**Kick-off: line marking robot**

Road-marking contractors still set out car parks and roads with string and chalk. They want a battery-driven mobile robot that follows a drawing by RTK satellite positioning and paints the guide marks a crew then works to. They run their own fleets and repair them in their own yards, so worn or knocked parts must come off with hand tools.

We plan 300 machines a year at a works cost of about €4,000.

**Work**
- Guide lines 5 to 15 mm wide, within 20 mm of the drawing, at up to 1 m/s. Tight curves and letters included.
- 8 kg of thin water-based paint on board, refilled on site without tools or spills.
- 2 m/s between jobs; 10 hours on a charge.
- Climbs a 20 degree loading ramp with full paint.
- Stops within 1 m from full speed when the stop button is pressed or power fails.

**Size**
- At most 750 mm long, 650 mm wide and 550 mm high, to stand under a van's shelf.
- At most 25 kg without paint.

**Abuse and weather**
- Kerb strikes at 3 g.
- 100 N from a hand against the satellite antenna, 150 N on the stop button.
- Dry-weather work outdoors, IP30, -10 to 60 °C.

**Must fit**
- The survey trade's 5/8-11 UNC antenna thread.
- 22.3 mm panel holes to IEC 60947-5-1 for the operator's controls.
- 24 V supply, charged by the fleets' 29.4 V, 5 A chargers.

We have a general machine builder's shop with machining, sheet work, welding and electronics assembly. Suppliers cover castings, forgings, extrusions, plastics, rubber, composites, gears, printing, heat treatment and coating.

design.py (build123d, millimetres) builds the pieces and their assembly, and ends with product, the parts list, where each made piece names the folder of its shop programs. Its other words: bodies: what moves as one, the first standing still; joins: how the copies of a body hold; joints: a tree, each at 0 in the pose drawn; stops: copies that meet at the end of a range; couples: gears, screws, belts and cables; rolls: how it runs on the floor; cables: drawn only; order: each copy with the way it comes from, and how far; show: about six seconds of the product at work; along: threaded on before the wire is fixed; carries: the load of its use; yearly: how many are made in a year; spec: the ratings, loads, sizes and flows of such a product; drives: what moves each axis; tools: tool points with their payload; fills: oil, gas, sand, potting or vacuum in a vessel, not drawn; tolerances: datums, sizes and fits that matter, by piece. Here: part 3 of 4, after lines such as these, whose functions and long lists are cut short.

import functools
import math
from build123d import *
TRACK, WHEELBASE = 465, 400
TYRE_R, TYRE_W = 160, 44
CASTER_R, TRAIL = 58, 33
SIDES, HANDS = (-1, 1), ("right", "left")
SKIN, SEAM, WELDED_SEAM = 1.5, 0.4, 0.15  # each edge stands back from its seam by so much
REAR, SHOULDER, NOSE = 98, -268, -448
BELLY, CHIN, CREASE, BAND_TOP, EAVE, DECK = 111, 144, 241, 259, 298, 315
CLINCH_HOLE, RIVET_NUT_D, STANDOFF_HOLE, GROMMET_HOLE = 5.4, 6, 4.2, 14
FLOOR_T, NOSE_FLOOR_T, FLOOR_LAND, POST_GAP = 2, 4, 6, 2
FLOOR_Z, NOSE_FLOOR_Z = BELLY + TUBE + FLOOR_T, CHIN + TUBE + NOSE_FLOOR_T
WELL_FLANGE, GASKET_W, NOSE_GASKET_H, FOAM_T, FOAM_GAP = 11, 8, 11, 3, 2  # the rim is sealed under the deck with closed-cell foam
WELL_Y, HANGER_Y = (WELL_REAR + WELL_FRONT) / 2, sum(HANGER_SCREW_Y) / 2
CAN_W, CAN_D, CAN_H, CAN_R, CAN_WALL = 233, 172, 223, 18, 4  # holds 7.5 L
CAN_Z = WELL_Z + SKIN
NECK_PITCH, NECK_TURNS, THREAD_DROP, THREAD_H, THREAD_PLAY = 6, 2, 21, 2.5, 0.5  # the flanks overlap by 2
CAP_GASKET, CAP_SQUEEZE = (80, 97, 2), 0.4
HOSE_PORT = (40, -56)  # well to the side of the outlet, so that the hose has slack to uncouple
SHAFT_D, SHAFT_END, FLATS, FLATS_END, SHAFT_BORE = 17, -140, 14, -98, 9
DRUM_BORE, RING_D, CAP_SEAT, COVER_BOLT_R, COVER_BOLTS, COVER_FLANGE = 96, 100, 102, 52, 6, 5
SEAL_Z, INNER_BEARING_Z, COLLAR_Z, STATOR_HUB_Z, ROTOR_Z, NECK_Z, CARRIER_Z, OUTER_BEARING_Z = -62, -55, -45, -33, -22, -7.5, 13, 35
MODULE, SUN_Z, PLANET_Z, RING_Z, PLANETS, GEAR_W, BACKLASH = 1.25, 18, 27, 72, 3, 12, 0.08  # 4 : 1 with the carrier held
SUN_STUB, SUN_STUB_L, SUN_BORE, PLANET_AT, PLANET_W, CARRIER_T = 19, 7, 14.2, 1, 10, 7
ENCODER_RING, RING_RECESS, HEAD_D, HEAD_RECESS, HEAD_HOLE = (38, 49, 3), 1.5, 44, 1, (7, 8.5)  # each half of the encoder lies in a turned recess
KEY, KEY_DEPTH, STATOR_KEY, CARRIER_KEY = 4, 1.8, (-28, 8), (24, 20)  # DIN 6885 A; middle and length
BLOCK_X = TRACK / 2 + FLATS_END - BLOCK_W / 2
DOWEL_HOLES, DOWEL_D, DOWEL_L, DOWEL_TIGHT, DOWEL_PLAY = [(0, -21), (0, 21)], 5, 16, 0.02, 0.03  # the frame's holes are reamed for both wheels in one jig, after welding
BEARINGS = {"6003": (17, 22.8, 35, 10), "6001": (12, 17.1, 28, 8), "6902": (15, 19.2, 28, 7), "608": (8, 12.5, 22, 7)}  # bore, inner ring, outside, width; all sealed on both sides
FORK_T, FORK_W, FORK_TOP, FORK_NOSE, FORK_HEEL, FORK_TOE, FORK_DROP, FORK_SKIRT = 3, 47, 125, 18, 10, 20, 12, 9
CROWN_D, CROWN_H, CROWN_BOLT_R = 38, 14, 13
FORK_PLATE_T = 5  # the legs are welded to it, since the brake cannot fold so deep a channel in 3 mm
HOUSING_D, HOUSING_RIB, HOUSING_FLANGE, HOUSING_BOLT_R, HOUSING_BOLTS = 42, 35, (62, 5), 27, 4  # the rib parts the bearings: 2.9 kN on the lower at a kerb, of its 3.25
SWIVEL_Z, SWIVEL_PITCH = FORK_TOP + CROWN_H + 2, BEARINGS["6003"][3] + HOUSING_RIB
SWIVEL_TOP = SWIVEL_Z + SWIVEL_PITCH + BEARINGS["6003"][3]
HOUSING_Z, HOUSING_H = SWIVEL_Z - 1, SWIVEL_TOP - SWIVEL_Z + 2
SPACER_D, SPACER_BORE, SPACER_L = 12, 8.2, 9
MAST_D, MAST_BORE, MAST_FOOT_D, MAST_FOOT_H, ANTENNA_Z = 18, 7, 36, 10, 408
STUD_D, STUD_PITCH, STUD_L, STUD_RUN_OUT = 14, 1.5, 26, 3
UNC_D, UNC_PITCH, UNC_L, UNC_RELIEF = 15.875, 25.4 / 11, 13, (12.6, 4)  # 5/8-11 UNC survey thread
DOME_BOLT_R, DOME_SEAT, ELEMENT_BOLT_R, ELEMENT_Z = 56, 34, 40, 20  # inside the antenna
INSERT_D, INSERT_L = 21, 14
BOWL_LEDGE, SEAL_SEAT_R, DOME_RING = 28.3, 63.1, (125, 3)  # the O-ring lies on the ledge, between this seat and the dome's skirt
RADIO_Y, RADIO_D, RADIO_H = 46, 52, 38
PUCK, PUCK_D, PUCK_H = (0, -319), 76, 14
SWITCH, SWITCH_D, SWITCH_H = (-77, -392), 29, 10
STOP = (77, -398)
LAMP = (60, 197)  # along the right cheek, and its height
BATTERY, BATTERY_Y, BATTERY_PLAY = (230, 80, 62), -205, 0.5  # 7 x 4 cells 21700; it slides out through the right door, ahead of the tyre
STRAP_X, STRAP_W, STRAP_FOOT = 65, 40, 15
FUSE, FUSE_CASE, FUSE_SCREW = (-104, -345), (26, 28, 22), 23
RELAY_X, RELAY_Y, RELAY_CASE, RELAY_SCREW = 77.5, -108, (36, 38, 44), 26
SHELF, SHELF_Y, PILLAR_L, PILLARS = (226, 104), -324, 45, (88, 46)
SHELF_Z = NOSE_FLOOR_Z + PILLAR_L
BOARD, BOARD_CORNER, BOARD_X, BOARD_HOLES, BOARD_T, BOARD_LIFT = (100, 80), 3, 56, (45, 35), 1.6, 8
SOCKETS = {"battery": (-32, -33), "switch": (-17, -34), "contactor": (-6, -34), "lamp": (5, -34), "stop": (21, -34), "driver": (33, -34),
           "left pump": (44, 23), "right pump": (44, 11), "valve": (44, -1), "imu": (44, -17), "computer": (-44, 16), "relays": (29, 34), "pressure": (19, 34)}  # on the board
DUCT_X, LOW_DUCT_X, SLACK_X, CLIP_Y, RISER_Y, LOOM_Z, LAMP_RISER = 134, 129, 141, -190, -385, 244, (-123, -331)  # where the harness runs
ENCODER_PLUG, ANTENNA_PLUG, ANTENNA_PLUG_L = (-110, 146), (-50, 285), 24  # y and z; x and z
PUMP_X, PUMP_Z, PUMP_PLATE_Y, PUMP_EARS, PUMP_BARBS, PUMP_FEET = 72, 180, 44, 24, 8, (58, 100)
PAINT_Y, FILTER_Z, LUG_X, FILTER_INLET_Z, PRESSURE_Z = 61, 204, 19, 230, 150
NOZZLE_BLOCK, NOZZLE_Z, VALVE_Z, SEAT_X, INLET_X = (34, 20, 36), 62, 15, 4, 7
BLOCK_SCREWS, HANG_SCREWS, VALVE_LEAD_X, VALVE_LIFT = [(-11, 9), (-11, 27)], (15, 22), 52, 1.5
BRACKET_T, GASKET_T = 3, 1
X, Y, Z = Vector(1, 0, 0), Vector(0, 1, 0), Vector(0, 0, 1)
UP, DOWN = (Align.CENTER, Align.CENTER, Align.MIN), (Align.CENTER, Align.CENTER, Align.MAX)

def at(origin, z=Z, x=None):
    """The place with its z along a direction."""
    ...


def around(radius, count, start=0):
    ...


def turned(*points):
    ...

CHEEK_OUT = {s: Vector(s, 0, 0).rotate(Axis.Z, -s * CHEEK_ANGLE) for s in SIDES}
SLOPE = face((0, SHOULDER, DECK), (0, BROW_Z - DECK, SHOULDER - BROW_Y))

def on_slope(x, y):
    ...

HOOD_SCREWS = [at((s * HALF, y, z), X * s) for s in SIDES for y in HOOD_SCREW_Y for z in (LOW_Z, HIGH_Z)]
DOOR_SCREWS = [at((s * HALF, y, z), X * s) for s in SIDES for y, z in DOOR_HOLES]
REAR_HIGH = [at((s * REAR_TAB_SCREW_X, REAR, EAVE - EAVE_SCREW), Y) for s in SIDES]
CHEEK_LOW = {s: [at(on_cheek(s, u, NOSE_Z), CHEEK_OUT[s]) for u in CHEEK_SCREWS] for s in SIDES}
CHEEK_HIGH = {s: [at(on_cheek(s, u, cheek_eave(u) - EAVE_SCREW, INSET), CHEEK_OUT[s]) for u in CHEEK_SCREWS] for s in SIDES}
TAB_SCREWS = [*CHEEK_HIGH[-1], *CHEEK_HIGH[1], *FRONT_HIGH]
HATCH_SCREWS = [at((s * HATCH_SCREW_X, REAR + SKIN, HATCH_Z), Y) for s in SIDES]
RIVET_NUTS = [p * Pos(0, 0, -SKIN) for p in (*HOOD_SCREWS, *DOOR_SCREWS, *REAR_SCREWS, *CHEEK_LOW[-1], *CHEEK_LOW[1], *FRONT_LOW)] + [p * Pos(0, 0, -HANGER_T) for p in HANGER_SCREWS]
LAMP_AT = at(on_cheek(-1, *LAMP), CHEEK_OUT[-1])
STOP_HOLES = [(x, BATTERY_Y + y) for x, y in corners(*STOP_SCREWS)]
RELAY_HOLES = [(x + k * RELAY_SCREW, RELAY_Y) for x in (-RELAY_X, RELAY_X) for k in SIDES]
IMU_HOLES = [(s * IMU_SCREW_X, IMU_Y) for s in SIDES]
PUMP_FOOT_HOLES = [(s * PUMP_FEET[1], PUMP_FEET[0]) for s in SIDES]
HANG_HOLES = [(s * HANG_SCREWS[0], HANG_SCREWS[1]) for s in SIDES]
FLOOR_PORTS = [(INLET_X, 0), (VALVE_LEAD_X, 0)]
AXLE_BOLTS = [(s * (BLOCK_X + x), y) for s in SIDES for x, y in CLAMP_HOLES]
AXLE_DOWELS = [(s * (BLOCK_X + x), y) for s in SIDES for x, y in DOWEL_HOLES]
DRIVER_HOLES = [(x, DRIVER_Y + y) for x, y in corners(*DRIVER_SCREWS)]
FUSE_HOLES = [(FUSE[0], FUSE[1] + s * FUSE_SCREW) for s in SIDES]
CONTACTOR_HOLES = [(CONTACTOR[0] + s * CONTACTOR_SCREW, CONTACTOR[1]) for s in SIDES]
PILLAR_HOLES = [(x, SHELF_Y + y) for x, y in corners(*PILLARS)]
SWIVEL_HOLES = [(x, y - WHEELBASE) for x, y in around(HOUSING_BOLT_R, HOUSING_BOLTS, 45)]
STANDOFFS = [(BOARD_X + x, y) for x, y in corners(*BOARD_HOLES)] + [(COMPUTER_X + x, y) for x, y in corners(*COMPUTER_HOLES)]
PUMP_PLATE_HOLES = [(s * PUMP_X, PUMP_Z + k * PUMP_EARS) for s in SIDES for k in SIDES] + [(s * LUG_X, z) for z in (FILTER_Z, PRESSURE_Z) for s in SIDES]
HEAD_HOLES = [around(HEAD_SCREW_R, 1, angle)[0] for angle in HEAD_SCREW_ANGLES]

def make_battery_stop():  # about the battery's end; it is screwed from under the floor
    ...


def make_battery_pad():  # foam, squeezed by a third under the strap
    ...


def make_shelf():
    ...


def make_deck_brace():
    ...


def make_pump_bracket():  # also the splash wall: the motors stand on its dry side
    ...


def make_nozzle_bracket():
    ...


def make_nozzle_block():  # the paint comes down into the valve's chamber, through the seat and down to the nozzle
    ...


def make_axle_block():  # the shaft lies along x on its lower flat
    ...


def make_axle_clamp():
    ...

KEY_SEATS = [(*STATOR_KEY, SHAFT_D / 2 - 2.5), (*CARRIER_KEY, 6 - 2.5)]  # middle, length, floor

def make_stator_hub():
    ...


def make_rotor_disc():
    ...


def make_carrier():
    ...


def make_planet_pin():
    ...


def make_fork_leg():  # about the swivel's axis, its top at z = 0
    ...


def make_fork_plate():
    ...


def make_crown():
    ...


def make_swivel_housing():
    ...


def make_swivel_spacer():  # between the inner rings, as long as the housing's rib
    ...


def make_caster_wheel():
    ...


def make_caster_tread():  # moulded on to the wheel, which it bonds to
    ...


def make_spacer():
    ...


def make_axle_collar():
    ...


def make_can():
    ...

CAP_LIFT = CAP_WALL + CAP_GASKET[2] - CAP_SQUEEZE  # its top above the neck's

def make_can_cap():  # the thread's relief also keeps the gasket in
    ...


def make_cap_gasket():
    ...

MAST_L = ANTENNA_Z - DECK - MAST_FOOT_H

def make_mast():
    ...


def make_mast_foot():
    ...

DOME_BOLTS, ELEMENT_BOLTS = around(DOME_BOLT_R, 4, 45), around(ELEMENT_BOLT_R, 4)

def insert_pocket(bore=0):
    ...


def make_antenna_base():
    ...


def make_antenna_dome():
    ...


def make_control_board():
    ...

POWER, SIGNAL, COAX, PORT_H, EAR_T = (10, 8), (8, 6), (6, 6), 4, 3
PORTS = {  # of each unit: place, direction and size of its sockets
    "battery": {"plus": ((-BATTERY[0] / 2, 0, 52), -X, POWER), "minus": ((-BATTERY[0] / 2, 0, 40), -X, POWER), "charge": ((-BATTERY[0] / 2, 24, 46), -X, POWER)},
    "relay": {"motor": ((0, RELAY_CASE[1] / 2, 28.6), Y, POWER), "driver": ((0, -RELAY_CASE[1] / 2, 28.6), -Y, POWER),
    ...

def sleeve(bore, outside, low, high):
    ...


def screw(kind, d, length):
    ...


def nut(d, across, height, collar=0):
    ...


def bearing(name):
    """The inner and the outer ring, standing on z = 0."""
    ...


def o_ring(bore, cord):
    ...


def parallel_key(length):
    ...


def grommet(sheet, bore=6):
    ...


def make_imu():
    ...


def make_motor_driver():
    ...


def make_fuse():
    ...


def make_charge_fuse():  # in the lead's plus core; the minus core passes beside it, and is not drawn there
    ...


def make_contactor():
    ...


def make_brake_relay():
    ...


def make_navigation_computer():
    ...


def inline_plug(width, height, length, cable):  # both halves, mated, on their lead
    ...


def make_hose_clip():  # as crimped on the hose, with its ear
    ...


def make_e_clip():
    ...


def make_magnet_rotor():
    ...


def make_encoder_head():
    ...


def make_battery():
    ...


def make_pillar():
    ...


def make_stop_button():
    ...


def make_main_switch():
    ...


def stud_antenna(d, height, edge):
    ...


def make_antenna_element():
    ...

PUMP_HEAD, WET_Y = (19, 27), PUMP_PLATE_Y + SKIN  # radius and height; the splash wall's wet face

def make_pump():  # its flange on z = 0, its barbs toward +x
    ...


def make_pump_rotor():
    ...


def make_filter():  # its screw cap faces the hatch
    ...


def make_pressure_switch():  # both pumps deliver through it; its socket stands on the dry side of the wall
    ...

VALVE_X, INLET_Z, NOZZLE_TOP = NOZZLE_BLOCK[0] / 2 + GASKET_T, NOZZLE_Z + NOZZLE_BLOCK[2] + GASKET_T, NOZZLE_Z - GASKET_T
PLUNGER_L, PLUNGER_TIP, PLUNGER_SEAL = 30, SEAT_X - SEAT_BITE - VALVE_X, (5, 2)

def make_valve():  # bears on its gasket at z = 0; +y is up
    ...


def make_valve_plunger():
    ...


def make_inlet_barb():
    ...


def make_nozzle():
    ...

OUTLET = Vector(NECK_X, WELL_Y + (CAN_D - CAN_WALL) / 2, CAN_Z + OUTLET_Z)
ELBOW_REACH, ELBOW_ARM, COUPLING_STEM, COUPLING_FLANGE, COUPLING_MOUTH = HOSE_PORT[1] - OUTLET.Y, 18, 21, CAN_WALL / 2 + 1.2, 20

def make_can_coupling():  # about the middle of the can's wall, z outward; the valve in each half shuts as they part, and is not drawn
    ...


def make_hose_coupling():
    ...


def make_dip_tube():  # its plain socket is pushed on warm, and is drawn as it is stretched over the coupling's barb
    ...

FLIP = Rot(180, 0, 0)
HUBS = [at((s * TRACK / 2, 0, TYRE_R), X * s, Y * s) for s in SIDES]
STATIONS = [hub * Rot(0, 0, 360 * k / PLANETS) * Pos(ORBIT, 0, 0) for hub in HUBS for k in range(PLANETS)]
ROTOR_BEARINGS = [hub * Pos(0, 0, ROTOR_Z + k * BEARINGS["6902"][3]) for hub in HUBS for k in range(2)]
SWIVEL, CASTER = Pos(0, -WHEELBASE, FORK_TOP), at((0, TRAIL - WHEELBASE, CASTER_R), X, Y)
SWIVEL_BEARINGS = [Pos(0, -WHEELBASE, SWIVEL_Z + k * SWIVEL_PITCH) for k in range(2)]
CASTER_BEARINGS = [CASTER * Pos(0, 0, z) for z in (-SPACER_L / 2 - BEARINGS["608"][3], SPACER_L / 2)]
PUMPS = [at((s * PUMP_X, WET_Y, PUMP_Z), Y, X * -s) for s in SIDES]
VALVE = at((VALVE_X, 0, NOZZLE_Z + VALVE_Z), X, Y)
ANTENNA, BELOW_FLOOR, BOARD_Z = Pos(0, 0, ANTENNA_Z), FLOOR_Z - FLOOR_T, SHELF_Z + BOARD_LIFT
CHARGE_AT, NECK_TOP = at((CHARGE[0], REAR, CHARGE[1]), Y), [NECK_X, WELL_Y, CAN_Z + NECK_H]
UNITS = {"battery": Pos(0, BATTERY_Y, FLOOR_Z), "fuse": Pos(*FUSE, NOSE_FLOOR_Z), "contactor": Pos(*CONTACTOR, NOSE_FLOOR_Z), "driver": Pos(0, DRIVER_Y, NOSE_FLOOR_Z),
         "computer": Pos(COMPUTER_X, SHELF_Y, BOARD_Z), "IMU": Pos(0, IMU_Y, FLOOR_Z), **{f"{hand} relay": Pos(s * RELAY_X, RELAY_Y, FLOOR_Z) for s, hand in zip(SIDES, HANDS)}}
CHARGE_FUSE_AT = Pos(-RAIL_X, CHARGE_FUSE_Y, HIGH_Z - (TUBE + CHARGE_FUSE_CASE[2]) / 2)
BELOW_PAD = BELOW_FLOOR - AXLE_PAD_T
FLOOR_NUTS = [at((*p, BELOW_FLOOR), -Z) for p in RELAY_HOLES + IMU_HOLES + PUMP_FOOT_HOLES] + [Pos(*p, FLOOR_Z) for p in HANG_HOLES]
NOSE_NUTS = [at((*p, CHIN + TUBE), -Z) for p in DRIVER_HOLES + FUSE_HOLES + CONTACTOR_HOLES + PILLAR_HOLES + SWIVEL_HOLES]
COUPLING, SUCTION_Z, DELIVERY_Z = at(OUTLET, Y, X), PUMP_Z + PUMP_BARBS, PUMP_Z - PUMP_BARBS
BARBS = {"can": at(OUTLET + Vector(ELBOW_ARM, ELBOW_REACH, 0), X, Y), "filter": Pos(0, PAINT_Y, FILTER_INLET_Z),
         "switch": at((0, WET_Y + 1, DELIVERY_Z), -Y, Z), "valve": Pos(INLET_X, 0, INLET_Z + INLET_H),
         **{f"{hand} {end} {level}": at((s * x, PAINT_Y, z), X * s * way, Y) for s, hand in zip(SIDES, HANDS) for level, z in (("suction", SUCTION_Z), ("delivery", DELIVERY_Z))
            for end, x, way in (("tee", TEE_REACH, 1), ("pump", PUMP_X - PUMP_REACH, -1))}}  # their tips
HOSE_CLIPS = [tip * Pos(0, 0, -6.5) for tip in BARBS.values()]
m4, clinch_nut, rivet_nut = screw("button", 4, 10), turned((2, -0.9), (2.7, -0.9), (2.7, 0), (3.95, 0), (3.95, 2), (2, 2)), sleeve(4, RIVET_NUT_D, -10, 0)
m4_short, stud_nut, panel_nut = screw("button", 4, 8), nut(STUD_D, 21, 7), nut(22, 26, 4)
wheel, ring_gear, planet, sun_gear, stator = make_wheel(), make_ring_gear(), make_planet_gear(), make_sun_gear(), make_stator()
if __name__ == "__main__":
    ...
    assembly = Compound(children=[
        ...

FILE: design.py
        *[hub * Pos(0, KEY_SEATS[1][2], CARRIER_KEY[0]) * parallel_key(CARRIER_KEY[1]) for hub in HUBS],  # Carrier key
        *[hub * make_stator_hub() for hub in HUBS],  # Stator hub
        *[hub * stator for hub in HUBS],  # Stator
        *[hub * make_encoder_head() for hub in HUBS],  # Encoder head
        *[hub * at((*p, STATOR_HUB_Z - BOARD_T), -Z) * screw("pan", 3, 6) for hub in HUBS for p in HEAD_HOLES],  # Encoder screw
        *[hub * sleeve(*ENCODER_RING[:2], COLLAR_Z + 1, COLLAR_Z + 1 + ENCODER_RING[2]) for hub in HUBS],  # Encoder ring
        *[hub * make_magnet_rotor() for hub in HUBS],  # Magnet rotor
        *[hub * make_rotor_disc() for hub in HUBS],  # Rotor disc
        *[p * bearing("6902")[0] for p in ROTOR_BEARINGS],  # Rotor bearing inner
        *[p * bearing("6902")[1] for p in ROTOR_BEARINGS],  # Rotor bearing outer
        *[hub * sun_gear for hub in HUBS],  # Sun gear
        *[hub * ring_gear for hub in HUBS],  # Ring gear
        *[hub * make_carrier() for hub in HUBS],  # Carrier
        *[p * Pos(0, 0, PLANET_AT) * planet for p in STATIONS],  # Planet gear
        *[p * make_planet_pin() for p in STATIONS],  # Planet pin
        *[p * Pos(0, 0, PLANET_AT) * bearing("608")[0] for p in STATIONS],  # Planet bearing inner
        *[p * Pos(0, 0, PLANET_AT) * bearing("608")[1] for p in STATIONS],  # Planet bearing outer
        *[p * Pos(0, 0, PLANET_AT - 0.75) * Rot(0, 0, 180) * make_e_clip() for p in STATIONS],  # Planet clip
        *[Pos(s * BLOCK_X, 0, FLOOR_Z) * make_axle_block() for s in SIDES],  # Axle block
        *[Pos(*p, BELOW_PAD) * turned((0, 0), (DOWEL_D / 2, 0, -0.5), (DOWEL_D / 2, DOWEL_L, -0.5), (0, DOWEL_L)) for p in AXLE_DOWELS],  # Axle dowel
        *[Pos(s * BLOCK_X, 0, TYRE_R + FLATS / 2) * make_axle_clamp() for s in SIDES],  # Axle clamp
        *[Pos(*p, BELOW_PAD - 1.6) * sleeve(6.4, 12, 0, 1.6) for p in AXLE_BOLTS],  # Axle washer
        *[at((*p, BELOW_PAD - 1.6), -Z) * screw("cap", 6, 55) for p in AXLE_BOLTS],  # Axle screw

        Pos(0, -WHEELBASE, HOUSING_Z) * make_swivel_housing(),  # Swivel housing-1
        *[Pos(*p, NOSE_FLOOR_Z + HOUSING_FLANGE[1]) * screw("button", 4, 12) for p in SWIVEL_HOLES],  # Housing screw
        *[p * bearing("6003")[0] for p in SWIVEL_BEARINGS],  # Swivel bearing inner
        *[p * bearing("6003")[1] for p in SWIVEL_BEARINGS],  # Swivel bearing outer
        SWIVEL_BEARINGS[1] * make_swivel_spacer(),  # Swivel spacer-1
        SWIVEL * make_crown(),  # Crown-1
        Pos(0, -WHEELBASE, SWIVEL_TOP) * sleeve(6.6, 22, 0, 2),  # Crown washer-1
        Pos(0, -WHEELBASE, SWIVEL_TOP + 2) * screw("button", 6, 12),  # Crown screw-1
        *[SWIVEL * Pos(s * (FORK_W - FORK_T) / 2, 0) * make_fork_leg() for s in SIDES],  # Fork leg
        SWIVEL * make_fork_plate(),  # Fork plate-1
        *[SWIVEL * at((*p, -FORK_PLATE_T), -Z) * screw("button", 4, 12) for p in around(CROWN_BOLT_R, 4, 45)],  # Fork screw
        CASTER * make_caster_wheel(),  # Caster wheel-1
        CASTER * make_caster_tread(),  # Caster tread-1
        *[p * bearing("608")[0] for p in CASTER_BEARINGS],  # Caster bearing inner
        *[p * bearing("608")[1] for p in CASTER_BEARINGS],  # Caster bearing outer
        *[CASTER * Pos(0, 0, k * (SPACER_L + BEARINGS["608"][3])) * make_spacer() for k in (-1, 0, 1)],  # Spacer
        CASTER * FLIP * Pos(0, 0, FORK_W / 2) * make_axle_collar(),  # Axle collar-1
        CASTER * FLIP * Pos(0, 0, FORK_W / 2 + 1.5) * screw("cap", 8, 60),  # Caster bolt-1
        CASTER * Pos(0, 0, FORK_W / 2) * nut(8, 13, 6.8, 2.4),  # Caster nut-1

        UNITS["battery"] * make_battery(),  # Battery-1
        *[Pos(s * STRAP_X, BATTERY_Y, FLOOR_Z + BATTERY[2] + FOAM_GAP - FOAM_T) * make_battery_pad() for s in SIDES],  # Battery pad
        *[at((s * (BATTERY[0] / 2 + BATTERY_PLAY), BATTERY_Y, FLOOR_Z), Z, X * s) * make_battery_stop() for s in SIDES],  # Battery stop
        *[Pos(*p, FLOOR_Z + SKIN) * clinch_nut for p in STOP_HOLES],  # Stop nut
        *[at((*p, BELOW_FLOOR), -Z) * m4_short for p in STOP_HOLES],  # Stop screw
        *[UNITS[f"{hand} relay"] * make_brake_relay() for hand in HANDS],  # Brake relay
        *[Pos(*p, FLOOR_Z + EAR_T) * m4 for p in RELAY_HOLES],  # Relay screw
        UNITS["IMU"] * make_imu(),  # IMU-1
        *[Pos(*p, FLOOR_Z + EAR_T) * m4 for p in IMU_HOLES],  # IMU screw
        UNITS["driver"] * make_motor_driver(),  # Motor driver-1
        UNITS["fuse"] * make_fuse(),  # Fuse-1
        UNITS["contactor"] * make_contactor(),  # Contactor-1
        *[Pos(*p, NOSE_FLOOR_Z + EAR_T) * m4 for p in DRIVER_HOLES + FUSE_HOLES + CONTACTOR_HOLES],  # Unit screw
        *[Pos(*p, NOSE_FLOOR_Z) * make_pillar() for p in PILLAR_HOLES],  # Pillar
        Pos(0, SHELF_Y, SHELF_Z) * make_shelf(),  # Shelf-1
        *[Pos(*p, SHELF_Z + SKIN) * m4 for p in PILLAR_HOLES],  # Shelf screw
        *[Pos(x, SHELF_Y + y, SHELF_Z) * sleeve(3, STANDOFF_HOLE, 0, BOARD_LIFT) for x, y in STANDOFFS],  # Standoff
        Pos(BOARD_X, SHELF_Y, BOARD_Z) * make_control_board(),  # Control board-1
        UNITS["computer"] * make_navigation_computer(),  # Navigation computer-1
        *[Pos(x, SHELF_Y + y, BOARD_Z + BOARD_T) * screw("pan", 3, 6) for x, y in STANDOFFS],  # Board screw
        on_slope(*STOP) * make_stop_button(),  # Stop button-1
        on_slope(*SWITCH) * make_main_switch(),  # Main switch-1
        *[on_slope(*p) * Pos(0, 0, -SKIN) * FLIP * panel_nut for p in (STOP, SWITCH)],  # Panel nut
        on_slope(*PUCK) * stud_antenna(PUCK_D, PUCK_H, 3),  # Puck antenna-1
        on_slope(*PUCK) * Pos(0, 0, -SKIN) * FLIP * stud_nut,  # Puck nut-1
        Pos(0, RADIO_Y, DECK) * stud_antenna(RADIO_D, RADIO_H, RADIO_D / 2 - 1),  # Radio antenna-1
        at((0, RADIO_Y, DECK - SKIN), -Z) * stud_nut,  # Radio nut-1
        CHARGE_AT * turned((0, -16), (STUD_D / 2, -16), (STUD_D / 2, 0), (10, 0), (10, 6, 1.5), (0, 6)),  # Charge socket-1
        CHARGE_AT * Pos(0, 0, -SKIN) * FLIP * stud_nut,  # Socket nut-1
        CHARGE_FUSE_AT * make_charge_fuse(),  # Charge fuse-1
        LAMP_AT * Pos(0, 0, -SKIN - 1) * turned((0, -4), (0.6, -4), (0.6, 0), (1.9, 0), (1.9, 1), (1.5, 1), (1.5, 5.2, 1.4), (0, 5.2)),  # Status lamp-1
        Pos(*LAMP_RISER, LAMP[1] + 30) * inline_plug(7, 5, 18, 2),  # Lamp plug-1
        *[at((s * LOW_DUCT_X, *ENCODER_PLUG), Y, -X) * inline_plug(*SIGNAL, 20, 3) for s in SIDES],  # Encoder plug
        at((ANTENNA_PLUG[0], 0, ANTENNA_PLUG[1]), X) * Cylinder(2.5, ANTENNA_PLUG_L),  # Antenna plug-1

        at((0, 0, DECK - SKIN), Z, Y) * make_deck_brace(),  # Deck brace-1
        Pos(0, 0, DECK) * make_mast_foot(),  # Mast foot-1
        Pos(0, 0, DECK + MAST_FOOT_H) * make_mast(),  # Mast-1
        at((0, 0, DECK - SKIN - FLOOR_T), -Z) * stud_nut,  # Mast nut-1
        ANTENNA * make_antenna_base(),  # Antenna base-1
        ANTENNA * insert_pocket(UNC_D),  # Antenna insert-1
        ANTENNA * Pos(0, 0, ELEMENT_Z) * make_antenna_element(),  # GNSS element-1
        *[ANTENNA * Pos(*p, ELEMENT_Z + 1.6) * screw("pan", 2.9, 9.5) for p in ELEMENT_BOLTS],  # Element screw
        ANTENNA * Pos(0, 0, BOWL_LEDGE + DOME_RING[1] / 2) * o_ring(*DOME_RING),  # Dome O-ring-1
        ANTENNA * make_antenna_dome(),  # Antenna dome-1
        *[ANTENNA * Pos(*p, DOME_SEAT) * sleeve(3, 5.5, 0, 0.5) for p in DOME_BOLTS],  # Dome screw gasket
        *[ANTENNA * Pos(*p, DOME_SEAT + 0.5) * screw("pan", 2.9, 9.5) for p in DOME_BOLTS],  # Dome screw

        Pos(0, WELL_Y, CAN_Z) * make_can(),  # Can-1
        Pos(*NECK_TOP) * Pos(0, 0, CAP_LIFT) * make_can_cap(),  # Can cap-1
        Pos(*NECK_TOP) * Pos(0, 0, -CAP_SQUEEZE) * make_cap_gasket(),  # Cap gasket-1
        COUPLING * make_can_coupling(),  # Can coupling-1
        COUPLING * make_hose_coupling(),  # Hose coupling-1
        COUPLING * sleeve(STUD_D, 20, COUPLING_FLANGE - 1.5, COUPLING_FLANGE),  # Coupling gasket-1
        COUPLING * Pos(0, 0, -CAN_WALL / 2) * FLIP * stud_nut,  # Coupling nut-1
        Pos(OUTLET) * make_dip_tube(),  # Dip tube-1
        *[Pos(*p, FLOOR_Z - FLOOR_T / 2) * grommet(FLOOR_T) for p in FLOOR_PORTS],  # Floor grommet
        Pos(*HOSE_PORT, DECK - SKIN / 2) * grommet(SKIN),  # Deck grommet-1
        Pos() * make_pump_bracket(),  # Pump bracket-1
        *[at((x, PUMP_PLATE_Y, z), -Y) * clinch_nut for x, z in PUMP_PLATE_HOLES],  # Bracket nut
        *[Pos(*p, FLOOR_Z + SKIN) * m4_short for p in PUMP_FOOT_HOLES],  # Bracket screw
        *[p * make_pump() for p in PUMPS],  # Pump
        *[p * make_pump_rotor() for p in PUMPS],  # Pump rotor
        Pos(0, PAINT_Y, FILTER_Z) * make_filter(),  # Filter-1
        Pos(0, PAINT_Y, PRESSURE_Z) * make_pressure_switch(),  # Pressure switch-1
        at((0, PUMP_PLATE_Y + SKIN / 2, DELIVERY_Z), -Y) * grommet(SKIN),  # Wall grommet-1
        *[at((x, WET_Y + EAR_T, z), Y) * m4 for x, z in PUMP_PLATE_HOLES],  # Pump screw
        *[p * make_hose_clip() for p in HOSE_CLIPS],  # Hose clip
        Pos() * make_nozzle_bracket(),  # Nozzle bracket-1
        *[at((*p, BELOW_FLOOR - BRACKET_T), -Z) * m4 for p in HANG_HOLES],  # Hanging screw
        Pos(0, 0, NOZZLE_Z) * make_nozzle_block(),  # Nozzle block-1
        *[at((x, NOZZLE_BLOCK[1] / 2 + BRACKET_T, NOZZLE_Z + z), Y) * m4 for x, z in BLOCK_SCREWS],  # Block screw
        VALVE * make_valve(),  # Valve-1
        VALVE * Pos(0, 0, PLUNGER_TIP) * make_valve_plunger(),  # Valve plunger-1
        VALVE * Pos(0, 0, PLUNGER_TIP) * Cylinder(PLUNGER_SEAL[0] / 2, PLUNGER_SEAL[1], align=UP),  # Valve seal-1
        VALVE * Pos(0, 0, -GASKET_T) * sleeve(12.1, 17, 0, GASKET_T),  # Valve gasket-1
        Pos(INLET_X, 0, INLET_Z) * make_inlet_barb(),  # Inlet barb-1
        Pos(0, 0, NOZZLE_TOP) * make_nozzle(),  # Nozzle-1
        *[Pos(x, 0, z) * sleeve(5.1, 8, 0, GASKET_T) for x, z in ((INLET_X, INLET_Z - GASKET_T), (0, NOZZLE_TOP))],  # Port gasket
    ])


# ======== the product
def copies(name, last, first=1):
    return [f"{name}-{k}" for k in range(first, last + 1)]


def ones(k, *names):
    return [f"{name}-{k}" for name in names]


def made(material, finish, *names, **more):
    return {name: {"folder": name.lower().replace(" ", "_"), "material": material, "finish": finish, **more} for name in names}


def standard(name, finish, *names):
    return {piece: {"bought": name, "finish": finish} for piece in names}


def unit(name, material, finish, grams, *threads):
    return {"bought": name, "material": material, "finish": finish, "grams": grams, **({"threads": list(threads)} if threads else {})}


def thread(male, d, pitch, start, end):
    return {"male": male, "d": d, "pitch": pitch, "from": [0, 0, start], "to": [0, 0, end]}


def put(names, way=None, travel=0, **more):
    return {"put": [names] if isinstance(names, str) else names, **({"from": list(way), "travel": travel} if way else {}), **more}


def group(name, *steps):
    return {"group": name, "steps": list(steps)}


def rings(name, k):
    return ones(k, f"{name} bearing inner", f"{name} bearing outer")


def driven_in(name, places, travel=30, first=1):
    """Screws or nuts that come along their own axes, one step for each direction."""
    ways = {}
    for k, p in enumerate(places, first):
        ways.setdefault(tuple(round(v, 6) for v in p.z_axis.direction), []).append(f"{name}-{k}")
    return [put(names, way, travel) for way, names in ways.items()]


def lead(d, finish, *points):
    """A cable or hose along straight runs, with bends of a little over three diameters."""
    spots = [Vector(p) for p in points]
    ways = [(b - a).normalized() for a, b in zip(spots, spots[1:])]
    marks = [(spots[0], ways[0])]
    for spot, before, after in zip(spots[1:], ways, ways[1:]):
        back = 3.1 * d * math.tan(math.radians(before.get_angle(after)) / 2)
        marks += [(spot - before * back, before), (spot + after * back, after)]
    return {"d": d, "finish": finish, "through": [["frame", [round(v, 2) for v in p], [round(v, 4) for v in way]] for p, way in marks + [(spots[-1], ways[-1])]]}


def spot(place, *point):
    return tuple((place * Pos(*point)).position)


def plug(unit_name, name):
    point, out, _ = PORTS[unit_name.split()[-1]][name]
    return spot(UNITS[unit_name], *(Vector(point) + out * PORT_H))


def on_board(name, shift=0, height=7):
    return BOARD_X + SOCKETS[name][0] + shift, SHELF_Y + SOCKETS[name][1], BOARD_Z + BOARD_T + height

def run(start, *legs):
    """The corners of a run: each leg is a point, or the coordinates that change."""
    points = [tuple(start)]
    for leg in legs:
        points.append(tuple(leg.get(axis, v) for axis, v in zip("xyz", points[-1])) if isinstance(leg, dict) else tuple(leg))
    return points


def into(end, *axes):
    """Legs that reach a point one axis at a time."""
    return [{axis: end["xyz".index(axis)]} for axis in axes]


def from_hub(s, lift, z, reach):
    """From the stator out through the shaft."""
    return [spot(HUBS[s > 0], 0, reach, z), spot(HUBS[s > 0], 0, lift, z), {"x": s * RELAY_X}]


def to_driver(socket, level):
    """Up to the high rail, over the battery's way out, and down into the nose."""
    end = plug("driver", socket)
    return [{"z": level}, {"y": CLIP_Y - 25}, {"y": SHOULDER, "z": end[2]}, {"y": end[1]}, end]


def hose(start, end, *legs):
    """From barb to barb, pushed on past each clip."""
    return lead(6, HOSE, *run(spot(BARBS[start], 0, 0, -7), *legs, spot(BARBS[end], 0, 0, -7)))


GREEN, GREY, BLACK = "#a4d91c paint", "#6f7a7c paint", "black paint"
SHEET_AL, BAR_AL, STEEL, DARK = "aluminium 5052-H32", "aluminium 6061-T6", "stainless steel", "black zinc flake"
RED, WIRE, DATA, HOSE = "red rubber", "black rubber", "grey rubber", "white rubber"
QUICK_COUPLING = "self-sealing quick coupling, both halves valved: M14 bulkhead body and elbow with 5 mm barb"
SOLENOID_VALVE = "solenoid valve 2/2, normally shut, FKM tip, 24 V 5 W, M12 x 1"

pieces = {
    **made("aluminium 6063-T6", GREEN, "Low rail", "High rail", "Post", "Cross tube", "Nose rail", "Front rail", "Nose post", "Caster rail"),
    **made(SHEET_AL, GREEN, "Floor", "Axle pad", "Caster plate", "Battery strap", "Hood", "Nose top", "Right cheek", "Left cheek", "Front panel", "Rear panel", "Hatch", "Door", "Well", "Well hanger", "Deck brace"),
    **made(SHEET_AL, "aluminium", "Battery stop", "Shelf", "Pump bracket"),
    **made("stainless steel 304", STEEL, "Nozzle bracket", "Nozzle block"),
    **made("aluminium A356", "#4e5759 paint", "Wheel"),
    **made(BAR_AL, GREY, "Hub cap", "Hub cover"),
    **made(BAR_AL, "aluminium", "Stator hub", "Rotor disc", "Axle block", "Axle clamp", "Spacer", "Swivel spacer"),
    **made("aluminium 7075-T6", "aluminium", "Carrier"),
    **made(BAR_AL, "black anodised", "Swivel housing", "Crown", "Axle collar", "Mast", "Mast foot"),
    **made("rubber NR", "#24282a rubber", "Tyre"),
    **made("TPE", "#24282a rubber", "Caster tread"),
    **made("rubber EPDM", WIRE, "Cap gasket"),
    **made("alloy steel 42CrMo4", "blackened steel", "Shaft"),
    **made("alloy steel 42CrMo4", "steel", "Ring gear", "Sun gear", "Planet pin"),
    **made("case-hardening steel 16MnCr5", "steel", "Planet gear"),
    **made("mild steel S235", BLACK, "Fork leg", "Fork plate"),
    **made("PP", "#5c686c plastic", "Caster wheel"),
    **made("foam", "dark grey foam", "Battery pad", "Well gasket", "Nose gasket"),
    **made("FR4", "green", "Control board"),
    **made("ASA", "black plastic", "Antenna base"),
    **made("ASA", "#a4d91c plastic", "Antenna dome"),
    **made("HDPE", "#e2eed2 plastic", "Can"),
    **made("PP", "#c3c585 plastic", "Can cap"),
    **standard("ISO7380 M4x10 with thread lock", DARK, "Hood screw", "Door screw", "Rear screw", "Cheek screw", "Front screw"),
    **standard("ISO7380 M4x10 with thread lock", STEEL, "Hanger screw", "Relay screw", "IMU screw", "Unit screw", "Shelf screw", "Pump screw", "Hanging screw", "Block screw"),
    **standard("ISO7380 M4x8 with thread lock", STEEL, "Stop screw", "Bracket screw"), **standard("ISO7380 M4x12 with thread lock", STEEL, "Housing screw", "Fork screw"),
    **standard("CLINCH M4", STEEL, "Floor nut", "Plate nut", "Tab nut", "Bracket nut", "Stop nut", "Hatch nut", "Hood nut"),
    **standard("ISO4762 M3x12 with thread lock", STEEL, "Cover screw"), **standard("ISO4762 M6x55 with thread lock", STEEL, "Axle screw"), **standard("ISO7089 M6", STEEL, "Axle washer"),
    **standard("ISO7380 M6x12 with thread lock", STEEL, "Crown screw"), **standard("ISO4762 M8x60", DARK, "Caster bolt"), **standard("ISO7040 M8", DARK, "Caster nut"),
    **standard("ISO7045 M3x6 with thread lock", STEEL, "Board screw", "Encoder screw"), **standard("STANDOFF M3x8", STEEL, "Standoff"), **standard("TAPPING 2.9x9.5", DARK, "Element screw", "Dome screw"),
    **standard("ISO4035 M14x1.5", STEEL, "Puck nut", "Radio nut", "Socket nut"), **standard("ISO4035 M14x1.5 with thread lock", STEEL, "Mast nut"),
    **standard("DIN6799 6", DARK, "Planet clip"), **standard("ISO2338 5x16", STEEL, "Axle dowel"),
    **standard("BEARING 6003", "steel", "Cover bearing inner", "Cover bearing outer", "Swivel bearing inner", "Swivel bearing outer"),
    **standard("BEARING 6001", "steel", "Cap bearing inner", "Cap bearing outer"), **standard("BEARING 6902", "steel", "Rotor bearing inner", "Rotor bearing outer"),
    **standard("BEARING 608", "steel", "Planet bearing inner", "Planet bearing outer", "Caster bearing inner", "Caster bearing outer"),
    **standard("ORING 93x1.5", WIRE, "Cover O-ring"), **standard("ORING 125x3", WIRE, "Dome O-ring"), **standard("LED 3", "#b4f028 plastic", "Status lamp"),
    "Rivet nut": unit("rivet nut M4, knurled, flush head", "stainless steel 304", STEEL, 1.3, thread(False, 4, 0.7, 0, -10)),
    "Shaft seal": unit("radial shaft seal 17x30x7 NBR", "rubber NBR", WIRE, 6),
    "Lead bush": unit("oval cable bush 10 x 6 EPDM", "rubber EPDM", WIRE, 0.1),
    "Shaft bush": unit("flanged cable bush 9 x 7.6 EPDM", "rubber EPDM", WIRE, 0.3),
    "Stator key": unit("parallel key DIN 6885 A 4x4x8", "steel C45", "steel", 1),
    "Carrier key": unit("parallel key DIN 6885 A 4x4x20", "steel C45", "steel", 2.4),
    "Crown washer": unit("washer DIN 440 6.6x22x2", "stainless steel 304", STEEL, 5),
    "Stator": unit("frameless outrunner motor 76x18, 24 V 200 W, with Hall sensors: stator", "electrical steel M400-50A", "copper", 490),
    "Magnet rotor": unit("frameless outrunner motor 76x18, 24 V 200 W: 20 pole magnet rotor", "mild steel S235", "zinc steel", 230),
    "Encoder head": unit("magnetic ring encoder 4096 counts: read head", "FR4", "green plastic", 6),
    "Encoder ring": unit("magnetic ring encoder 4096 counts: pole ring on a steel carrier", "stainless steel 430", "dark grey plastic", 15),
    "Battery": unit("lithium battery pack 24 V 20 Ah with BMS protection and thermistor", "ABS", "#2456a8 plastic", 2700),
    "IMU": unit("IMU 4 g 1000 deg/s, CAN, 24 V 0.5 W", BAR_AL, "red paint", 40),
    "Motor driver": unit("dual servo motor driver 24 V 2 x 15 A (30 A peak), CAN", BAR_AL, BLACK, 330),
    "Fuse": unit("two-way holder with cover and mini blade fuses 30 A and 5 A, 32 V", "PA6-GF30 V0", "black plastic", 25),
    "Contactor": unit("DC contactor 60 A, coil 24 V 1.8 W", "PBT-GF30 V0", "black plastic", 50),
    "Brake relay": unit("power relay, 3 changeover contacts 30 A, coil 24 V 1.3 W, flange mount", "PBT-GF30 V0", "black plastic", 60),
    "Navigation computer": unit("navigation computer with RTK GNSS receiver, 4G modem and radio, CAN, 24 V 7 W", BAR_AL, "aluminium", 170),
    "Encoder plug": unit("in-line plug and socket JST PA, 8 poles, keyed", "PA66", "black plastic", 2),
    "Antenna plug": unit("in-line coaxial plug and jack MCX, 5 mm across", "brass C360", "brass", 2),
    "Hatch screw": unit("knurled thumb screw DIN 653 M4x8 with nylon locking patch", "stainless steel 304", STEEL, 6, thread(True, 4, 0.7, 0, -8)),
    "Lamp plug": unit("in-line plug and socket JST SM, 2 poles, keyed", "PA66", "black plastic", 1),
    "Wire saddle": unit("self-adhesive wire saddle 8 x 44", "PA66", "white plastic", 2),
    "Lead clip": unit("self-adhesive cable clip 13 x 6", "PA66", "white plastic", 1),
    "Drain tube": unit("flanged drain tube 8 x 80", "PVC", "grey plastic", 3),
    "Pillar": unit("hexagon spacer M4 x 45, male and female", BAR_AL, "aluminium", 5, thread(True, 4, 0.7, 0, -8), thread(False, 4, 0.7, PILLAR_L, PILLAR_L - 11)),
    "Stop button": unit("emergency stop button 22 mm, latching, NC 24 V 5 A", "PA6", "black plastic", 45, thread(True, 22, 1, 0, -14)),
    "Main switch": unit("latching push switch 22 mm, 24 V 5 A", "PA6", "black plastic", 25, thread(True, 22, 1, 0, -14)),
    "Panel nut": unit("panel nut M22 x 1", "PA6", "black plastic", 2, thread(False, 22, 1, 0, 4)),
    "Puck antenna": unit("4G puck antenna, stud M14", "ASA", "black plastic", 60, thread(True, STUD_D, STUD_PITCH, 0, -16)),
    "Radio antenna": unit("2.4 GHz dome antenna, stud M14", "ASA", "black plastic", 45, thread(True, STUD_D, STUD_PITCH, 0, -16)),
    "Charge socket": unit("charge socket 29.4 V 5 A with cap, M14", "PA6", "black plastic", 15, thread(True, STUD_D, STUD_PITCH, 0, -16)),
    "Charge fuse": unit("self-adhesive in-line holder with cap and mini blade fuse 7.5 A, 32 V", "PA66", "black plastic", 8),
    "Antenna insert": unit("tapered heat-set insert 5/8-11 UNC, knurled", "brass C360", "brass", 17, thread(False, UNC_D, UNC_PITCH, 0, INSERT_L)),
    "GNSS element": unit("multi-band GNSS patch antenna with amplifier, 5 V 0.2 W", "FR4", "#d8c8a0 plastic", 80),
    "Drain grommet": unit("grommet 8 x 14 x 2 EPDM", "rubber EPDM", WIRE, 1),
    "Wall grommet": unit("grommet 6 x 14 x 1.5 EPDM", "rubber EPDM", WIRE, 1),
    "Floor grommet": unit("grommet 6 x 14 x 2 EPDM", "rubber EPDM", WIRE, 1),
    "Deck grommet": unit("grommet 6 x 14 x 1.5 EPDM", "rubber EPDM", WIRE, 1),
    "Can coupling": unit(QUICK_COUPLING, "PP", "white plastic", 8, thread(True, STUD_D, STUD_PITCH, COUPLING_FLANGE - 1.5, -12)),
    "Hose coupling": unit(QUICK_COUPLING, "PP", "white plastic", 4),
    "Coupling gasket": unit("sealing washer 14x20x1.5 EPDM", "rubber EPDM", WIRE, 0.3),
    "Coupling nut": unit("lock nut M14 x 1.5", "PP", "white plastic", 1.5, thread(False, STUD_D, STUD_PITCH, 0, 7)),
    "Hose clip": unit("one-ear hose clip 7 mm", "stainless steel 304", STEEL, 0.5),
    "Pressure switch": unit("pressure switch with three 5 mm barbs, opens at 1.5 bar, 24 V 2 A", "PP", "dark grey plastic", 25),
    "Dip tube": unit("suction tube with strainer", "HDPE", "white plastic", 10),
    "Pump": unit("peristaltic pump with gear motor 24 V 6 W, 150 mL/min, suppressed", "PA6", "dark grey plastic", 125),
    "Pump rotor": unit("peristaltic pump with gear motor 24 V 6 W, 150 mL/min, suppressed", "acetal (POM)", "white plastic", 8),
    "Filter": unit("inline paint filter 100 mesh with screw cap and two outlets", "PP", "white plastic", 20),
    "Valve": unit(SOLENOID_VALVE, "stainless steel 304", "black plastic", 130, thread(True, 12, 1, 0, -8)),
    "Valve plunger": unit(SOLENOID_VALVE, "stainless steel 430", STEEL, 6),
    "Valve seal": unit(SOLENOID_VALVE, "rubber FKM", WIRE, 0.1),
    "Valve gasket": unit("sealing washer for M12, 12x17x1", "PA6", "white plastic", 0.1),
    "Port gasket": unit("sealing washer for M5, 5x8x1", "PA6", "white plastic", 0.03),
    "Dome screw gasket": unit("sealing washer 3x5.5x0.5", "PA6", "black plastic", 0.01),
    "Inlet barb": unit("hose barb 5 mm, M5", "stainless steel 304", STEEL, 3, thread(True, 5, 0.8, 0, -7)),
    "Nozzle": unit("line nozzle 1.2 mm, M5", "stainless steel 304", "blackened steel", 8, thread(True, 5, 0.8, 0, 7))}
pieces["Mast"]["threads"] = [thread(True, STUD_D, STUD_PITCH, -STUD_L, -STUD_RUN_OUT), thread(True, UNC_D, UNC_PITCH, MAST_L + UNC_RELIEF[1], MAST_L + UNC_L)]

bodies, joints, joins, couples, drives, hub_steps = {"frame": []}, [], [], [], [], []
for k, (s, hand) in enumerate(zip(SIDES, HANDS), 1):
    out, centre = X * s, [s * TRACK / 2, 0, TYRE_R]
    planets, pair = range(PLANETS * (k - 1) + 1, PLANETS * k + 1), (2 * k - 1, 2 * k)
    bodies[f"{hand} wheel"] = ones(k, "Wheel", "Tyre", "Hub cap", "Hub cover", "Cover O-ring", "Shaft seal", "Cover bearing outer", "Cap bearing outer", "Encoder ring", "Ring gear") \
        + copies("Cover screw", COVER_BOLTS * k, COVER_BOLTS * (k - 1) + 1)
    bodies[f"{hand} rotor"] = ones(k, "Magnet rotor", "Rotor disc", "Sun gear") + [f"Rotor bearing outer-{j}" for j in pair]
    bodies[f"{hand} pump"] = ones(k, "Pump rotor")
    joints += [{"name": f"{hand} wheel", "type": "hinge", "on": "frame", "moves": f"{hand} wheel", "at": centre, "axis": [1, 0, 0]},
               {"name": f"{hand} rotor", "type": "hinge", "on": "frame", "moves": f"{hand} rotor", "at": centre, "axis": [1, 0, 0]},
               {"name": f"{hand} pump", "type": "hinge", "on": "frame", "moves": f"{hand} pump", "at": [s * PUMP_X, PAINT_Y, PUMP_Z], "axis": [0, -s, 0]}]
    for j in planets:
        bodies[f"planet {j}"] = ones(j, "Planet gear", "Planet bearing outer")
        joints.append({"name": f"planet {j}", "type": "hinge", "on": "frame", "moves": f"planet {j}", "at": list(spot(STATIONS[j - 1], 0, 0, PLANET_AT)), "axis": [1, 0, 0]})
        couples.append({"follows": f"planet {j}", "drive": f"{hand} wheel", "ratio": RING_Z / PLANET_Z, "between": [f"Planet gear-{j}", f"Ring gear-{k}"]})
        couples.append({"follows": f"{hand} rotor", "drive": f"planet {j}", "ratio": -PLANET_Z / SUN_Z, "between": [f"Sun gear-{k}", f"Planet gear-{j}"]})
        joins += [[*ones(j, "Planet gear", "Planet bearing outer"), "press"], [*ones(j, "Planet pin", "Planet bearing inner"), "press"], [f"Planet pin-{j}", f"Carrier-{k}", "press"]]
    drives += [{"joint": f"{hand} wheel", "by": ones(k, "Stator", "Magnet rotor"), "rated": 13, "peak": 30, "speed": 720},  # 2 m/s; it brakes electrically, by the driver or by its relay
               {"joint": f"{hand} pump", "by": ones(k, "Pump", "Pump rotor"), "rated": 0.1, "peak": 0.25, "speed": 1800}]
    joins += [[*ones(k, a, b), "press"] for a, b in (
        ("Tyre", "Wheel"), ("Ring gear", "Wheel"), ("Hub cap", "Wheel"), ("Cap bearing outer", "Hub cap"), ("Cover bearing outer", "Hub cover"), ("Shaft seal", "Hub cover"),
        ("Cap bearing inner", "Shaft"), ("Cover bearing inner", "Shaft"), ("Shaft bush", "Shaft"), ("Stator hub", "Shaft"), ("Sun gear", "Rotor disc"))]
    joins += [[*ones(k, a, b), "glue"] for a, b in (("Stator", "Stator hub"), ("Magnet rotor", "Rotor disc"), ("Encoder ring", "Hub cover"))]
    joins += [[f"{part}-{j}", f"{seat}-{k}", way] for j in pair for part, seat, way in (
        ("Rotor bearing inner", "Shaft", "glue"), ("Lead bush", "Shaft", "press"), ("Rotor bearing outer", "Rotor disc", "press"), ("Axle dowel", "Axle block", "press"))]
    # The drum goes on open, piloted by its cover; the planets are then turned into mesh in view, piloted by the shaft; the teeth are greased, and the cap comes last
    hub_steps += [
        group(f"{hand} stator", put(f"Stator hub-{k}"), put(f"Stator-{k}", out, 40), put(f"Encoder head-{k}", -out, 20), put(copies("Encoder screw", *pair[::-1]), -out, 15)),
        group(f"{hand} rotor", put(f"Rotor disc-{k}"), *[put(rings("Rotor", j), -out, 30) for j in pair[::-1]], put(f"Sun gear-{k}", out, 20), put(f"Magnet rotor-{k}", -out, 40)),
        *[group(f"planet {j}", put(f"Planet gear-{j}"), put(rings("Planet", j), -out, 15), put(f"Planet pin-{j}", out, 25),
                put(f"Planet clip-{j}", STATIONS[j - 1].x_axis.direction, 30)) for j in planets],
        group(f"{hand} carrier", put(f"Carrier-{k}"), *[put(f"@planet {j}", -out, 20) for j in planets]),
        group(f"{hand} drum", put(f"Wheel-{k}"), put(f"Tyre-{k}", out, 60), put(f"Ring gear-{k}", out, 30)),
        group(f"{hand} cap", put(f"Hub cap-{k}"), put(rings("Cap", k), -out, 40)),
        group(f"{hand} block", put(f"Axle block-{k}"), put(copies("Axle dowel", *pair[::-1]), -Z, 15)),
        group(f"{hand} cover", put(f"Hub cover-{k}"), put(f"Shaft seal-{k}", out, 50), put(rings("Cover", k), out, 40), put(f"Encoder ring-{k}", out, 30), put(f"Cover O-ring-{k}", out, 15)),
        group(f"{hand} hub", put(f"Shaft-{k}"), put(f"Shaft bush-{k}", -out, 10), put(f"Lead bush-{pair[0]}", Z, 10), put(f"Lead bush-{pair[1]}", -Z, 10),
              put(f"Stator key-{k}", Z, 15), put(f"@{hand} stator", out, 100), put(f"@{hand} rotor", out, 90), put(f"Carrier key-{k}", Z, 60),
              put(f"@{hand} cover", -out, 130), put(f"@{hand} drum", out, 90), put(copies("Cover screw", COVER_BOLTS * k, COVER_BOLTS * (k - 1) + 1), -out, 30),
              put(f"@{hand} carrier", out, 60), put(f"@{hand} cap", out, 40))]

bodies["caster fork"] = ones(1, "Crown", "Swivel spacer", "Crown washer", "Crown screw", "Fork plate", "Axle collar", "Caster bolt", "Caster nut") + copies("Fork leg", 2) + copies("Fork screw", 4) + copies("Spacer", 3) \
    + copies("Swivel bearing inner", 2) + copies("Caster bearing inner", 2)
bodies["caster wheel"] = ones(1, "Caster wheel", "Caster tread") + copies("Caster bearing outer", 2)
bodies["valve"], bodies["cap"] = ["Valve plunger-1", "Valve seal-1"], ["Can cap-1", "Cap gasket-1"]
joints += [{"name": "caster swivel", "type": "hinge", "on": "frame", "moves": "caster fork", "at": [0, -WHEELBASE, SWIVEL_Z], "axis": [0, 0, 1]},
           {"name": "caster wheel", "type": "hinge", "on": "caster fork", "moves": "caster wheel", "at": [0, TRAIL - WHEELBASE, CASTER_R], "axis": [1, 0, 0]},
           {"name": "valve", "type": "slide", "on": "frame", "moves": "valve", "at": [SEAT_X, 0, NOZZLE_Z + VALVE_Z], "axis": [1, 0, 0], "range": [0, VALVE_LIFT]},
           {"name": "cap", "type": "screw", "on": "frame", "moves": "cap", "at": NECK_TOP, "axis": [0, 0, 1], "pitch": NECK_PITCH, "range": [0, 360 * (NECK_TURNS + 1)], "comes_out": True}]
drives.append({"joint": "valve", "by": ["Valve-1", "Valve plunger-1"], "rated": 6, "peak": 10, "speed": 100})

# TIG welds, ground flush where a panel lies on them; the floor is stitched to the tubes, and the battery straps, the well's hangers and the deck brace are spot welded
WELDS = [("Post-1", "Low rail-1"), ("Post-2", "Low rail-1"), ("Post-3", "Low rail-2"), ("Post-4", "Low rail-2"), ("Post-1", "High rail-1"), ("Post-2", "High rail-1"),
         ("Post-3", "High rail-2"), ("Post-4", "High rail-2"), ("Cross tube-1", "Post-1"), ("Cross tube-1", "Post-3"), ("Cross tube-4", "Post-2"), ("Cross tube-4", "Post-4"),
         ("Nose rail-1", "Post-1"), ("Nose rail-2", "Post-3"), ("Deck brace-1", "Hood-1"), ("Caster plate-1", "Front rail-1"),
         *[(a, f"{b}-{k}") for k in (1, 2) for a, b in (("Cross tube-2", "Low rail"), ("Cross tube-3", "Low rail"), ("Cross tube-5", "High rail"), ("Floor-1", "Low rail"), ("Front rail-1", "Nose rail"),
                                                        ("Caster plate-1", "Nose rail"), ("Front rail-1", "Nose post"), ("Cross tube-2", "Axle pad"), ("Cross tube-3", "Axle pad"),
                                                        ("Front rail-1", "Caster rail"), ("Caster plate-1", "Caster rail"), ("Floor-1", "Caster rail"), ("Floor-1", "Battery strap"), ("Well-1", "Well hanger"),
                                                        ("Fork plate-1", "Fork leg"))],
         ("Axle pad-1", "Low rail-1"), ("Axle pad-2", "Low rail-2"), *[("Floor-1", tube) for tube in copies("Cross tube", 4)]]
RIVET_HOSTS = ["Low rail-1", "High rail-1"] * 2 + ["Low rail-2", "High rail-2"] * 2 + ["Low rail-1", "Post-1", "High rail-1", "Low rail-2", "Post-3", "High rail-2"] \
    + ["Post-2"] * 2 + ["Post-4"] * 2 + ["Nose rail-1"] * 2 + ["Nose rail-2"] * 2 + ["Front rail-1", "Nose post-1", "Front rail-1", "Nose post-2"] + ["High rail-1"] * 2 + ["High rail-2"] * 2
joins += [[a, b, "weld"] for a, b in WELDS] + [[f"Rivet nut-{k}", host, "crimp"] for k, host in enumerate(RIVET_HOSTS, 1)]
joins += [[insert, host, "press"] for name, places, host in (("Floor nut", FLOOR_NUTS, "Floor-1"), ("Plate nut", NOSE_NUTS, "Caster plate-1"), ("Tab nut", TAB_SCREWS, "Nose top-1"),
          ("Hood nut", REAR_HIGH, "Hood-1"), ("Hatch nut", HATCH_SCREWS, "Rear panel-1"), ("Bracket nut", PUMP_PLATE_HOLES, "Pump bracket-1"), ("Standoff", STANDOFFS, "Shelf-1")) for insert in copies(name, len(places))]
joins += [[f"{ring}-{k}", host, "press"] for k in (1, 2) for ring, host in (("Swivel bearing outer", "Swivel housing-1"), ("Caster bearing outer", "Caster wheel-1"))]
joins += [["Caster tread-1", "Caster wheel-1", "overmould"], ["Antenna insert-1", "Antenna base-1", "press"], ["Dome O-ring-1", "Antenna base-1", "press"],
          ["Dip tube-1", "Can coupling-1", "press"], ["Dip tube-1", "Can coupling-1", "snap"], ["Well gasket-1", "Well-1", "glue"], ["Nose gasket-1", "Well-1", "glue"],
          ["Status lamp-1", "Right cheek-1", "glue"], ["Charge fuse-1", "High rail-1", "glue"], ["Drain tube-1", "Well-1", "glue"], ["Can-1", "Well-1", "rests"]]
joins += [[*ones(k, a, b), way] for k in (1, 2) for a, b, way in (("Wire saddle", "Well hanger", "glue"), ("Lead clip", "High rail", "glue"), ("Battery pad", "Battery strap", "glue"))]
joins += [[f"Stop nut-{j}", f"Battery stop-{k}", "press"] for k in (1, 2) for j in (2 * k - 1, 2 * k)]

slope = SLOPE.z_dir
clip_on = lambda barb_name: f"Hose clip-{list(BARBS).index(barb_name) + 1}"
order = [
    put("Low rail-1"), put("Post-1", -Y, 30), put("Post-2", Y, 30), put(copies("Cross tube", 4), X, 30), put("Low rail-2", X, 30), put("Post-3", -Y, 30), put("Post-4", Y, 30),
    group("floor", put("Floor-1"), *driven_in("Floor nut", FLOOR_NUTS, 15), put(copies("Battery strap", 2), Z, 30)), put("@floor", Z, 120), put(copies("Axle pad", 2), -Z, 30),
    put(copies("High rail", 2), Z, 30), put("Cross tube-5", Z, 30),
    put(copies("Nose rail", 2), -Y, 30), put("Front rail-1", Z, 30), put(copies("Nose post", 2), Z, 30), put(copies("Caster rail", 2), Z, 30),
    group("caster plate", put("Caster plate-1"), *driven_in("Plate nut", NOSE_NUTS, 15)), put("@caster plate", Z, 110),
    *driven_in("Rivet nut", RIVET_NUTS, 15), put([*copies("Floor grommet", 2), "Drain grommet-1"], Z, 15), put(copies("Battery pad", 2), path=[[0, 0, -10], [45, 0, 0], [0, 0, 30]]),

    group("swivel", put("Swivel housing-1"), put(rings("Swivel", 2), Z, 20), put("Swivel spacer-1", -Z, 55), put(rings("Swivel", 1), -Z, 20)),
    put("@swivel", Z, 40), put(copies("Housing screw", HOUSING_BOLTS), Z, 30),
    group("caster wheel", put("Caster wheel-1"), put("Caster tread-1", in_place="poured"), put(rings("Caster", 1), -X, 20), put("Spacer-2", X, 30), put(rings("Caster", 2), X, 20),
          put("Spacer-1", -X, 15), put("Spacer-3", X, 15)),
    group("caster", put("Fork plate-1"), put("Fork leg-1", -X, 10), put("Fork leg-2", X, 10), put("Crown-1", Z, 10), put(copies("Fork screw", 4), -Z, 90),
          put("@caster wheel", -Z, 110), put("Axle collar-1", -X, 10), put("Caster bolt-1", -X, 70), put("Caster nut-1", X, 20)),
    put("@caster", -Z, 80), put("Crown washer-1", Z, 10), put("Crown screw-1", Z, 20),

    group("pressure switch", put("Pressure switch-1"), put(clip_on("switch"), -Y, 10)),
    group("pumps", put("Pump bracket-1"), put(copies("Bracket nut", len(PUMP_PLATE_HOLES)), -Y, 10), put("Wall grommet-1", -Y, 10), *[put(ones(k, "Pump", "Pump rotor"), Y, 60) for k in (1, 2)],
          put("Filter-1", Y, 30), put("@pressure switch", Y, 30), put(copies("Pump screw", len(PUMP_PLATE_HOLES)), Y, 30),
          *[put(clip_on(name), path=[list(tip.z_axis.direction * 10), [0, 40, 0]]) for name, tip in BARBS.items() if name not in ("can", "switch", "valve")]),
    put("@pumps", path=[[0, 0, 2], [0, -20, 0], [0, 0, 120]]), put(copies("Bracket screw", 2), Z, 15),
    group("spray head", put("Nozzle block-1"), put("Valve gasket-1", X, 10), put(ones(1, "Valve", "Valve plunger", "Valve seal"), X, 30),
          put("Port gasket-1", Z, 10), put("Inlet barb-1", Z, 20), put(clip_on("valve"), Z, 10), put("Port gasket-2", -Z, 10), put("Nozzle-1", -Z, 20)),
    put("Nozzle bracket-1", -Z, 30), put(copies("Hanging screw", 2), -Z, 20), put("@spray head", -Z, 70), put(copies("Block screw", 2), Y, 20),

    *hub_steps, *[put(f"@{hand} block", path=[[0, 0, 10], [-5 * s, 0, 0], [0, 0, 110]]) for s, hand in zip(SIDES, HANDS)], put("@right hub", -X, 80), put("@left hub", X, 80),
    *[put(f"Axle clamp-{k}", path=[[0, 0, 20], [-10 * s, 0, 0], [0, 0, 70]]) for k, s in enumerate(SIDES, 1)],
    put(copies("Axle washer", 8), -Z, 25), put(copies("Axle screw", 8), -Z, 70),

    put(["IMU-1", *copies("Brake relay", 2)], Z, 120), put(copies("IMU screw", 2) + copies("Relay screw", 4), Z, 20), put(copies("Encoder plug", 2), Z, 60),
    put(ones(1, "Motor driver", "Fuse", "Contactor"), Z, 90), put(copies("Unit screw", 8), Z, 20), put(copies("Pillar", 4), Z, 20),
    group("shelf", put("Shelf-1"), put(copies("Standoff", 8), -Z, 15), put(ones(1, "Control board", "Navigation computer"), Z, 15), put(copies("Board screw", 8), Z, 30)),
    put("@shelf", Z, 40), put(copies("Shelf screw", 4), Z, 20), put("Lead clip-1", X, 15), put("Lead clip-2", -X, 15),
    group("well", put("Well-1"), put("Well hanger-1", -X, 10), put("Well hanger-2", X, 10), put(copies("Wire saddle", 2), Z, 10), put("Drain tube-1", Z, 90),
          put("Well gasket-1", Z, 10), put("Nose gasket-1", -Y, 10)),
    put("@well", Z, 200), put(copies("Hanger screw", 4), Z, 20),

    # The antenna's base is screwed on to the mast before its lead goes down the bore, so nothing twists the lead
    group("antenna", put("Antenna base-1"), put("Antenna insert-1", -Z, 20), put("Mast-1", -Z, 20),
          put("GNSS element-1", Z, 25), put(copies("Element screw", 4), Z, 25), put("Dome O-ring-1", Z, 10),
          put("Antenna dome-1", Z, 20), put(copies("Dome screw gasket", 4), Z, 20), put(copies("Dome screw", 4), Z, 30)),
    group("hood", put("Hood-1"), put(copies("Hood nut", 2), -Y, 5), put("Deck brace-1", -Z, 30), put("Deck grommet-1", Z, 15), put("Radio antenna-1", Z, 25), put("Radio nut-1", -Z, 25), put("Mast foot-1", Z, 50),
          put("@antenna", Z, 40), put("Mast nut-1", -Z, 25)),
    put("Antenna plug-1", Z, 40), put("@hood", Z, 220), *driven_in("Hood screw", HOOD_SCREWS, 12),
    group("nose top", put("Nose top-1"), *driven_in("Tab nut", [p * FLIP for p in TAB_SCREWS], 5), put(ones(1, "Stop button", "Main switch", "Puck antenna"), slope, 50),
          put([*copies("Panel nut", 2), "Puck nut-1"], -slope, 50)),
    group("right cheek", put("Right cheek-1"), put("Status lamp-1", -CHEEK_OUT[-1], 10)),
    put("Lamp plug-1", -X, 30), put("@right cheek", CHEEK_OUT[-1], 20), put("Left cheek-1", CHEEK_OUT[1], 20), put("@nose top", Z, 80), put("Front panel-1", -Y, 20),
    *driven_in("Cheek screw", [p for s in SIDES for p in CHEEK_LOW[s] + CHEEK_HIGH[s]], 15), put(copies("Front screw", 6), -Y, 15),
    group("rear panel", put("Rear panel-1"), put(copies("Hatch nut", 2), -Y, 5), put("Charge socket-1", Y, 25), put("Socket nut-1", -Y, 25)), put("@rear panel", Y, 30), put(copies("Rear screw", 6), Y, 15),
    put("Hatch-1", Y, 10), put(copies("Hatch screw", 2), Y, 15),

    *[group(f"{hand} stop", put(f"Battery stop-{k}"), put(copies("Stop nut", 2 * k, 2 * k - 1), Z, 10)) for k, hand in enumerate(HANDS, 1)],
    put("@left stop", X, 50), put(copies("Stop screw", 4, 3), -Z, 15), put("Battery-1", -X, 400), put("@right stop", -X, 50), put(copies("Stop screw", 2), -Z, 15),
    put("Charge fuse-1", -X, 30), put("Door-1", -X, 10), put("Door-2", X, 10), *driven_in("Door screw", DOOR_SCREWS, 12),

    group("cap", put("Can cap-1"), put("Cap gasket-1", -Z, 30)),
    group("can", put("Can-1"), put("Coupling gasket-1", Y, 10), put(ones(1, "Can coupling", "Hose coupling"), Y, 30), put("Coupling nut-1", path=[[0, -78, 0], [0, 0, 90]]),
          put("Dip tube-1", path=[[0, -48, 0], [0, 0, 270]]), put("@cap", Z, 35, lead=NECK_PITCH, at=NECK_TOP)),
    put("@can", Z, 130), put(clip_on("can"), X, 10)]

# Rails, all from the 24 V 20 Ah battery:
#   24 V power, 17 A rated and 30 A peak, in 4 mm2: 30 A fuse > contactor > motor driver > brake relay > a phase lead (3 x 0.75 mm2 FEP, 8.5 A rated) through each shaft,
#     beside the Hall and encoder lead; both are threaded and potted before their plugs are fitted, and part at the axle
#   24 V logic, 0.5 A, in 0.75 mm2: 5 A fuse > board's 3 A fuse > main switch > computer, IMU and the board's 5 V and 3.3 V (controller, CAN, status lamp)
#   24 V safe, 0.9 A: logic rail > stop button > coils of contactor and brake relays, valve, and pressure switch > two pumps, switched by four MOSFETs; the stop button drops them all
#   CAN joins board, computer, motor driver and IMU; the three antennas reach the computer by coaxial leads; the charge socket feeds the battery's BMS through a 7.5 A fuse, in 2 x 0.75 mm2
# A brake relay that drops takes its motor off the driver and shorts the three phases through its bridged break contacts. So the stop button, the main switch,
#   a fuse or the BMS each brake it at the tyres' grip, from 2 m/s in about 0.6 m; without power it creeps at 40 mm/s at most on a 5% slope, and is parked across a steeper one.
# The driver ramps at 1 m/s2 and takes the torque off when the IMU sees the nose lift: the empty robot rears from 20 N m on both wheels together.
# The plugs at the switches, antennas, pumps and valve, and the ties between the clips, are not drawn
cables = [
    lead(4, RED, *run(plug("battery", "plus"), {"x": -SLACK_X}, {"y": BATTERY_Y - 25}, {"x": FUSE[0], "y": SHOULDER - 2}, {"y": -296, "z": plug("fuse", "in")[2]}, plug("fuse", "in"))),
    lead(4, RED, *run(plug("fuse", "out"), *into(plug("contactor", "in"), "y", "x"))),
    lead(4, RED, *run(plug("contactor", "out"), *into(plug("driver", "plus"), "x", "y"))),
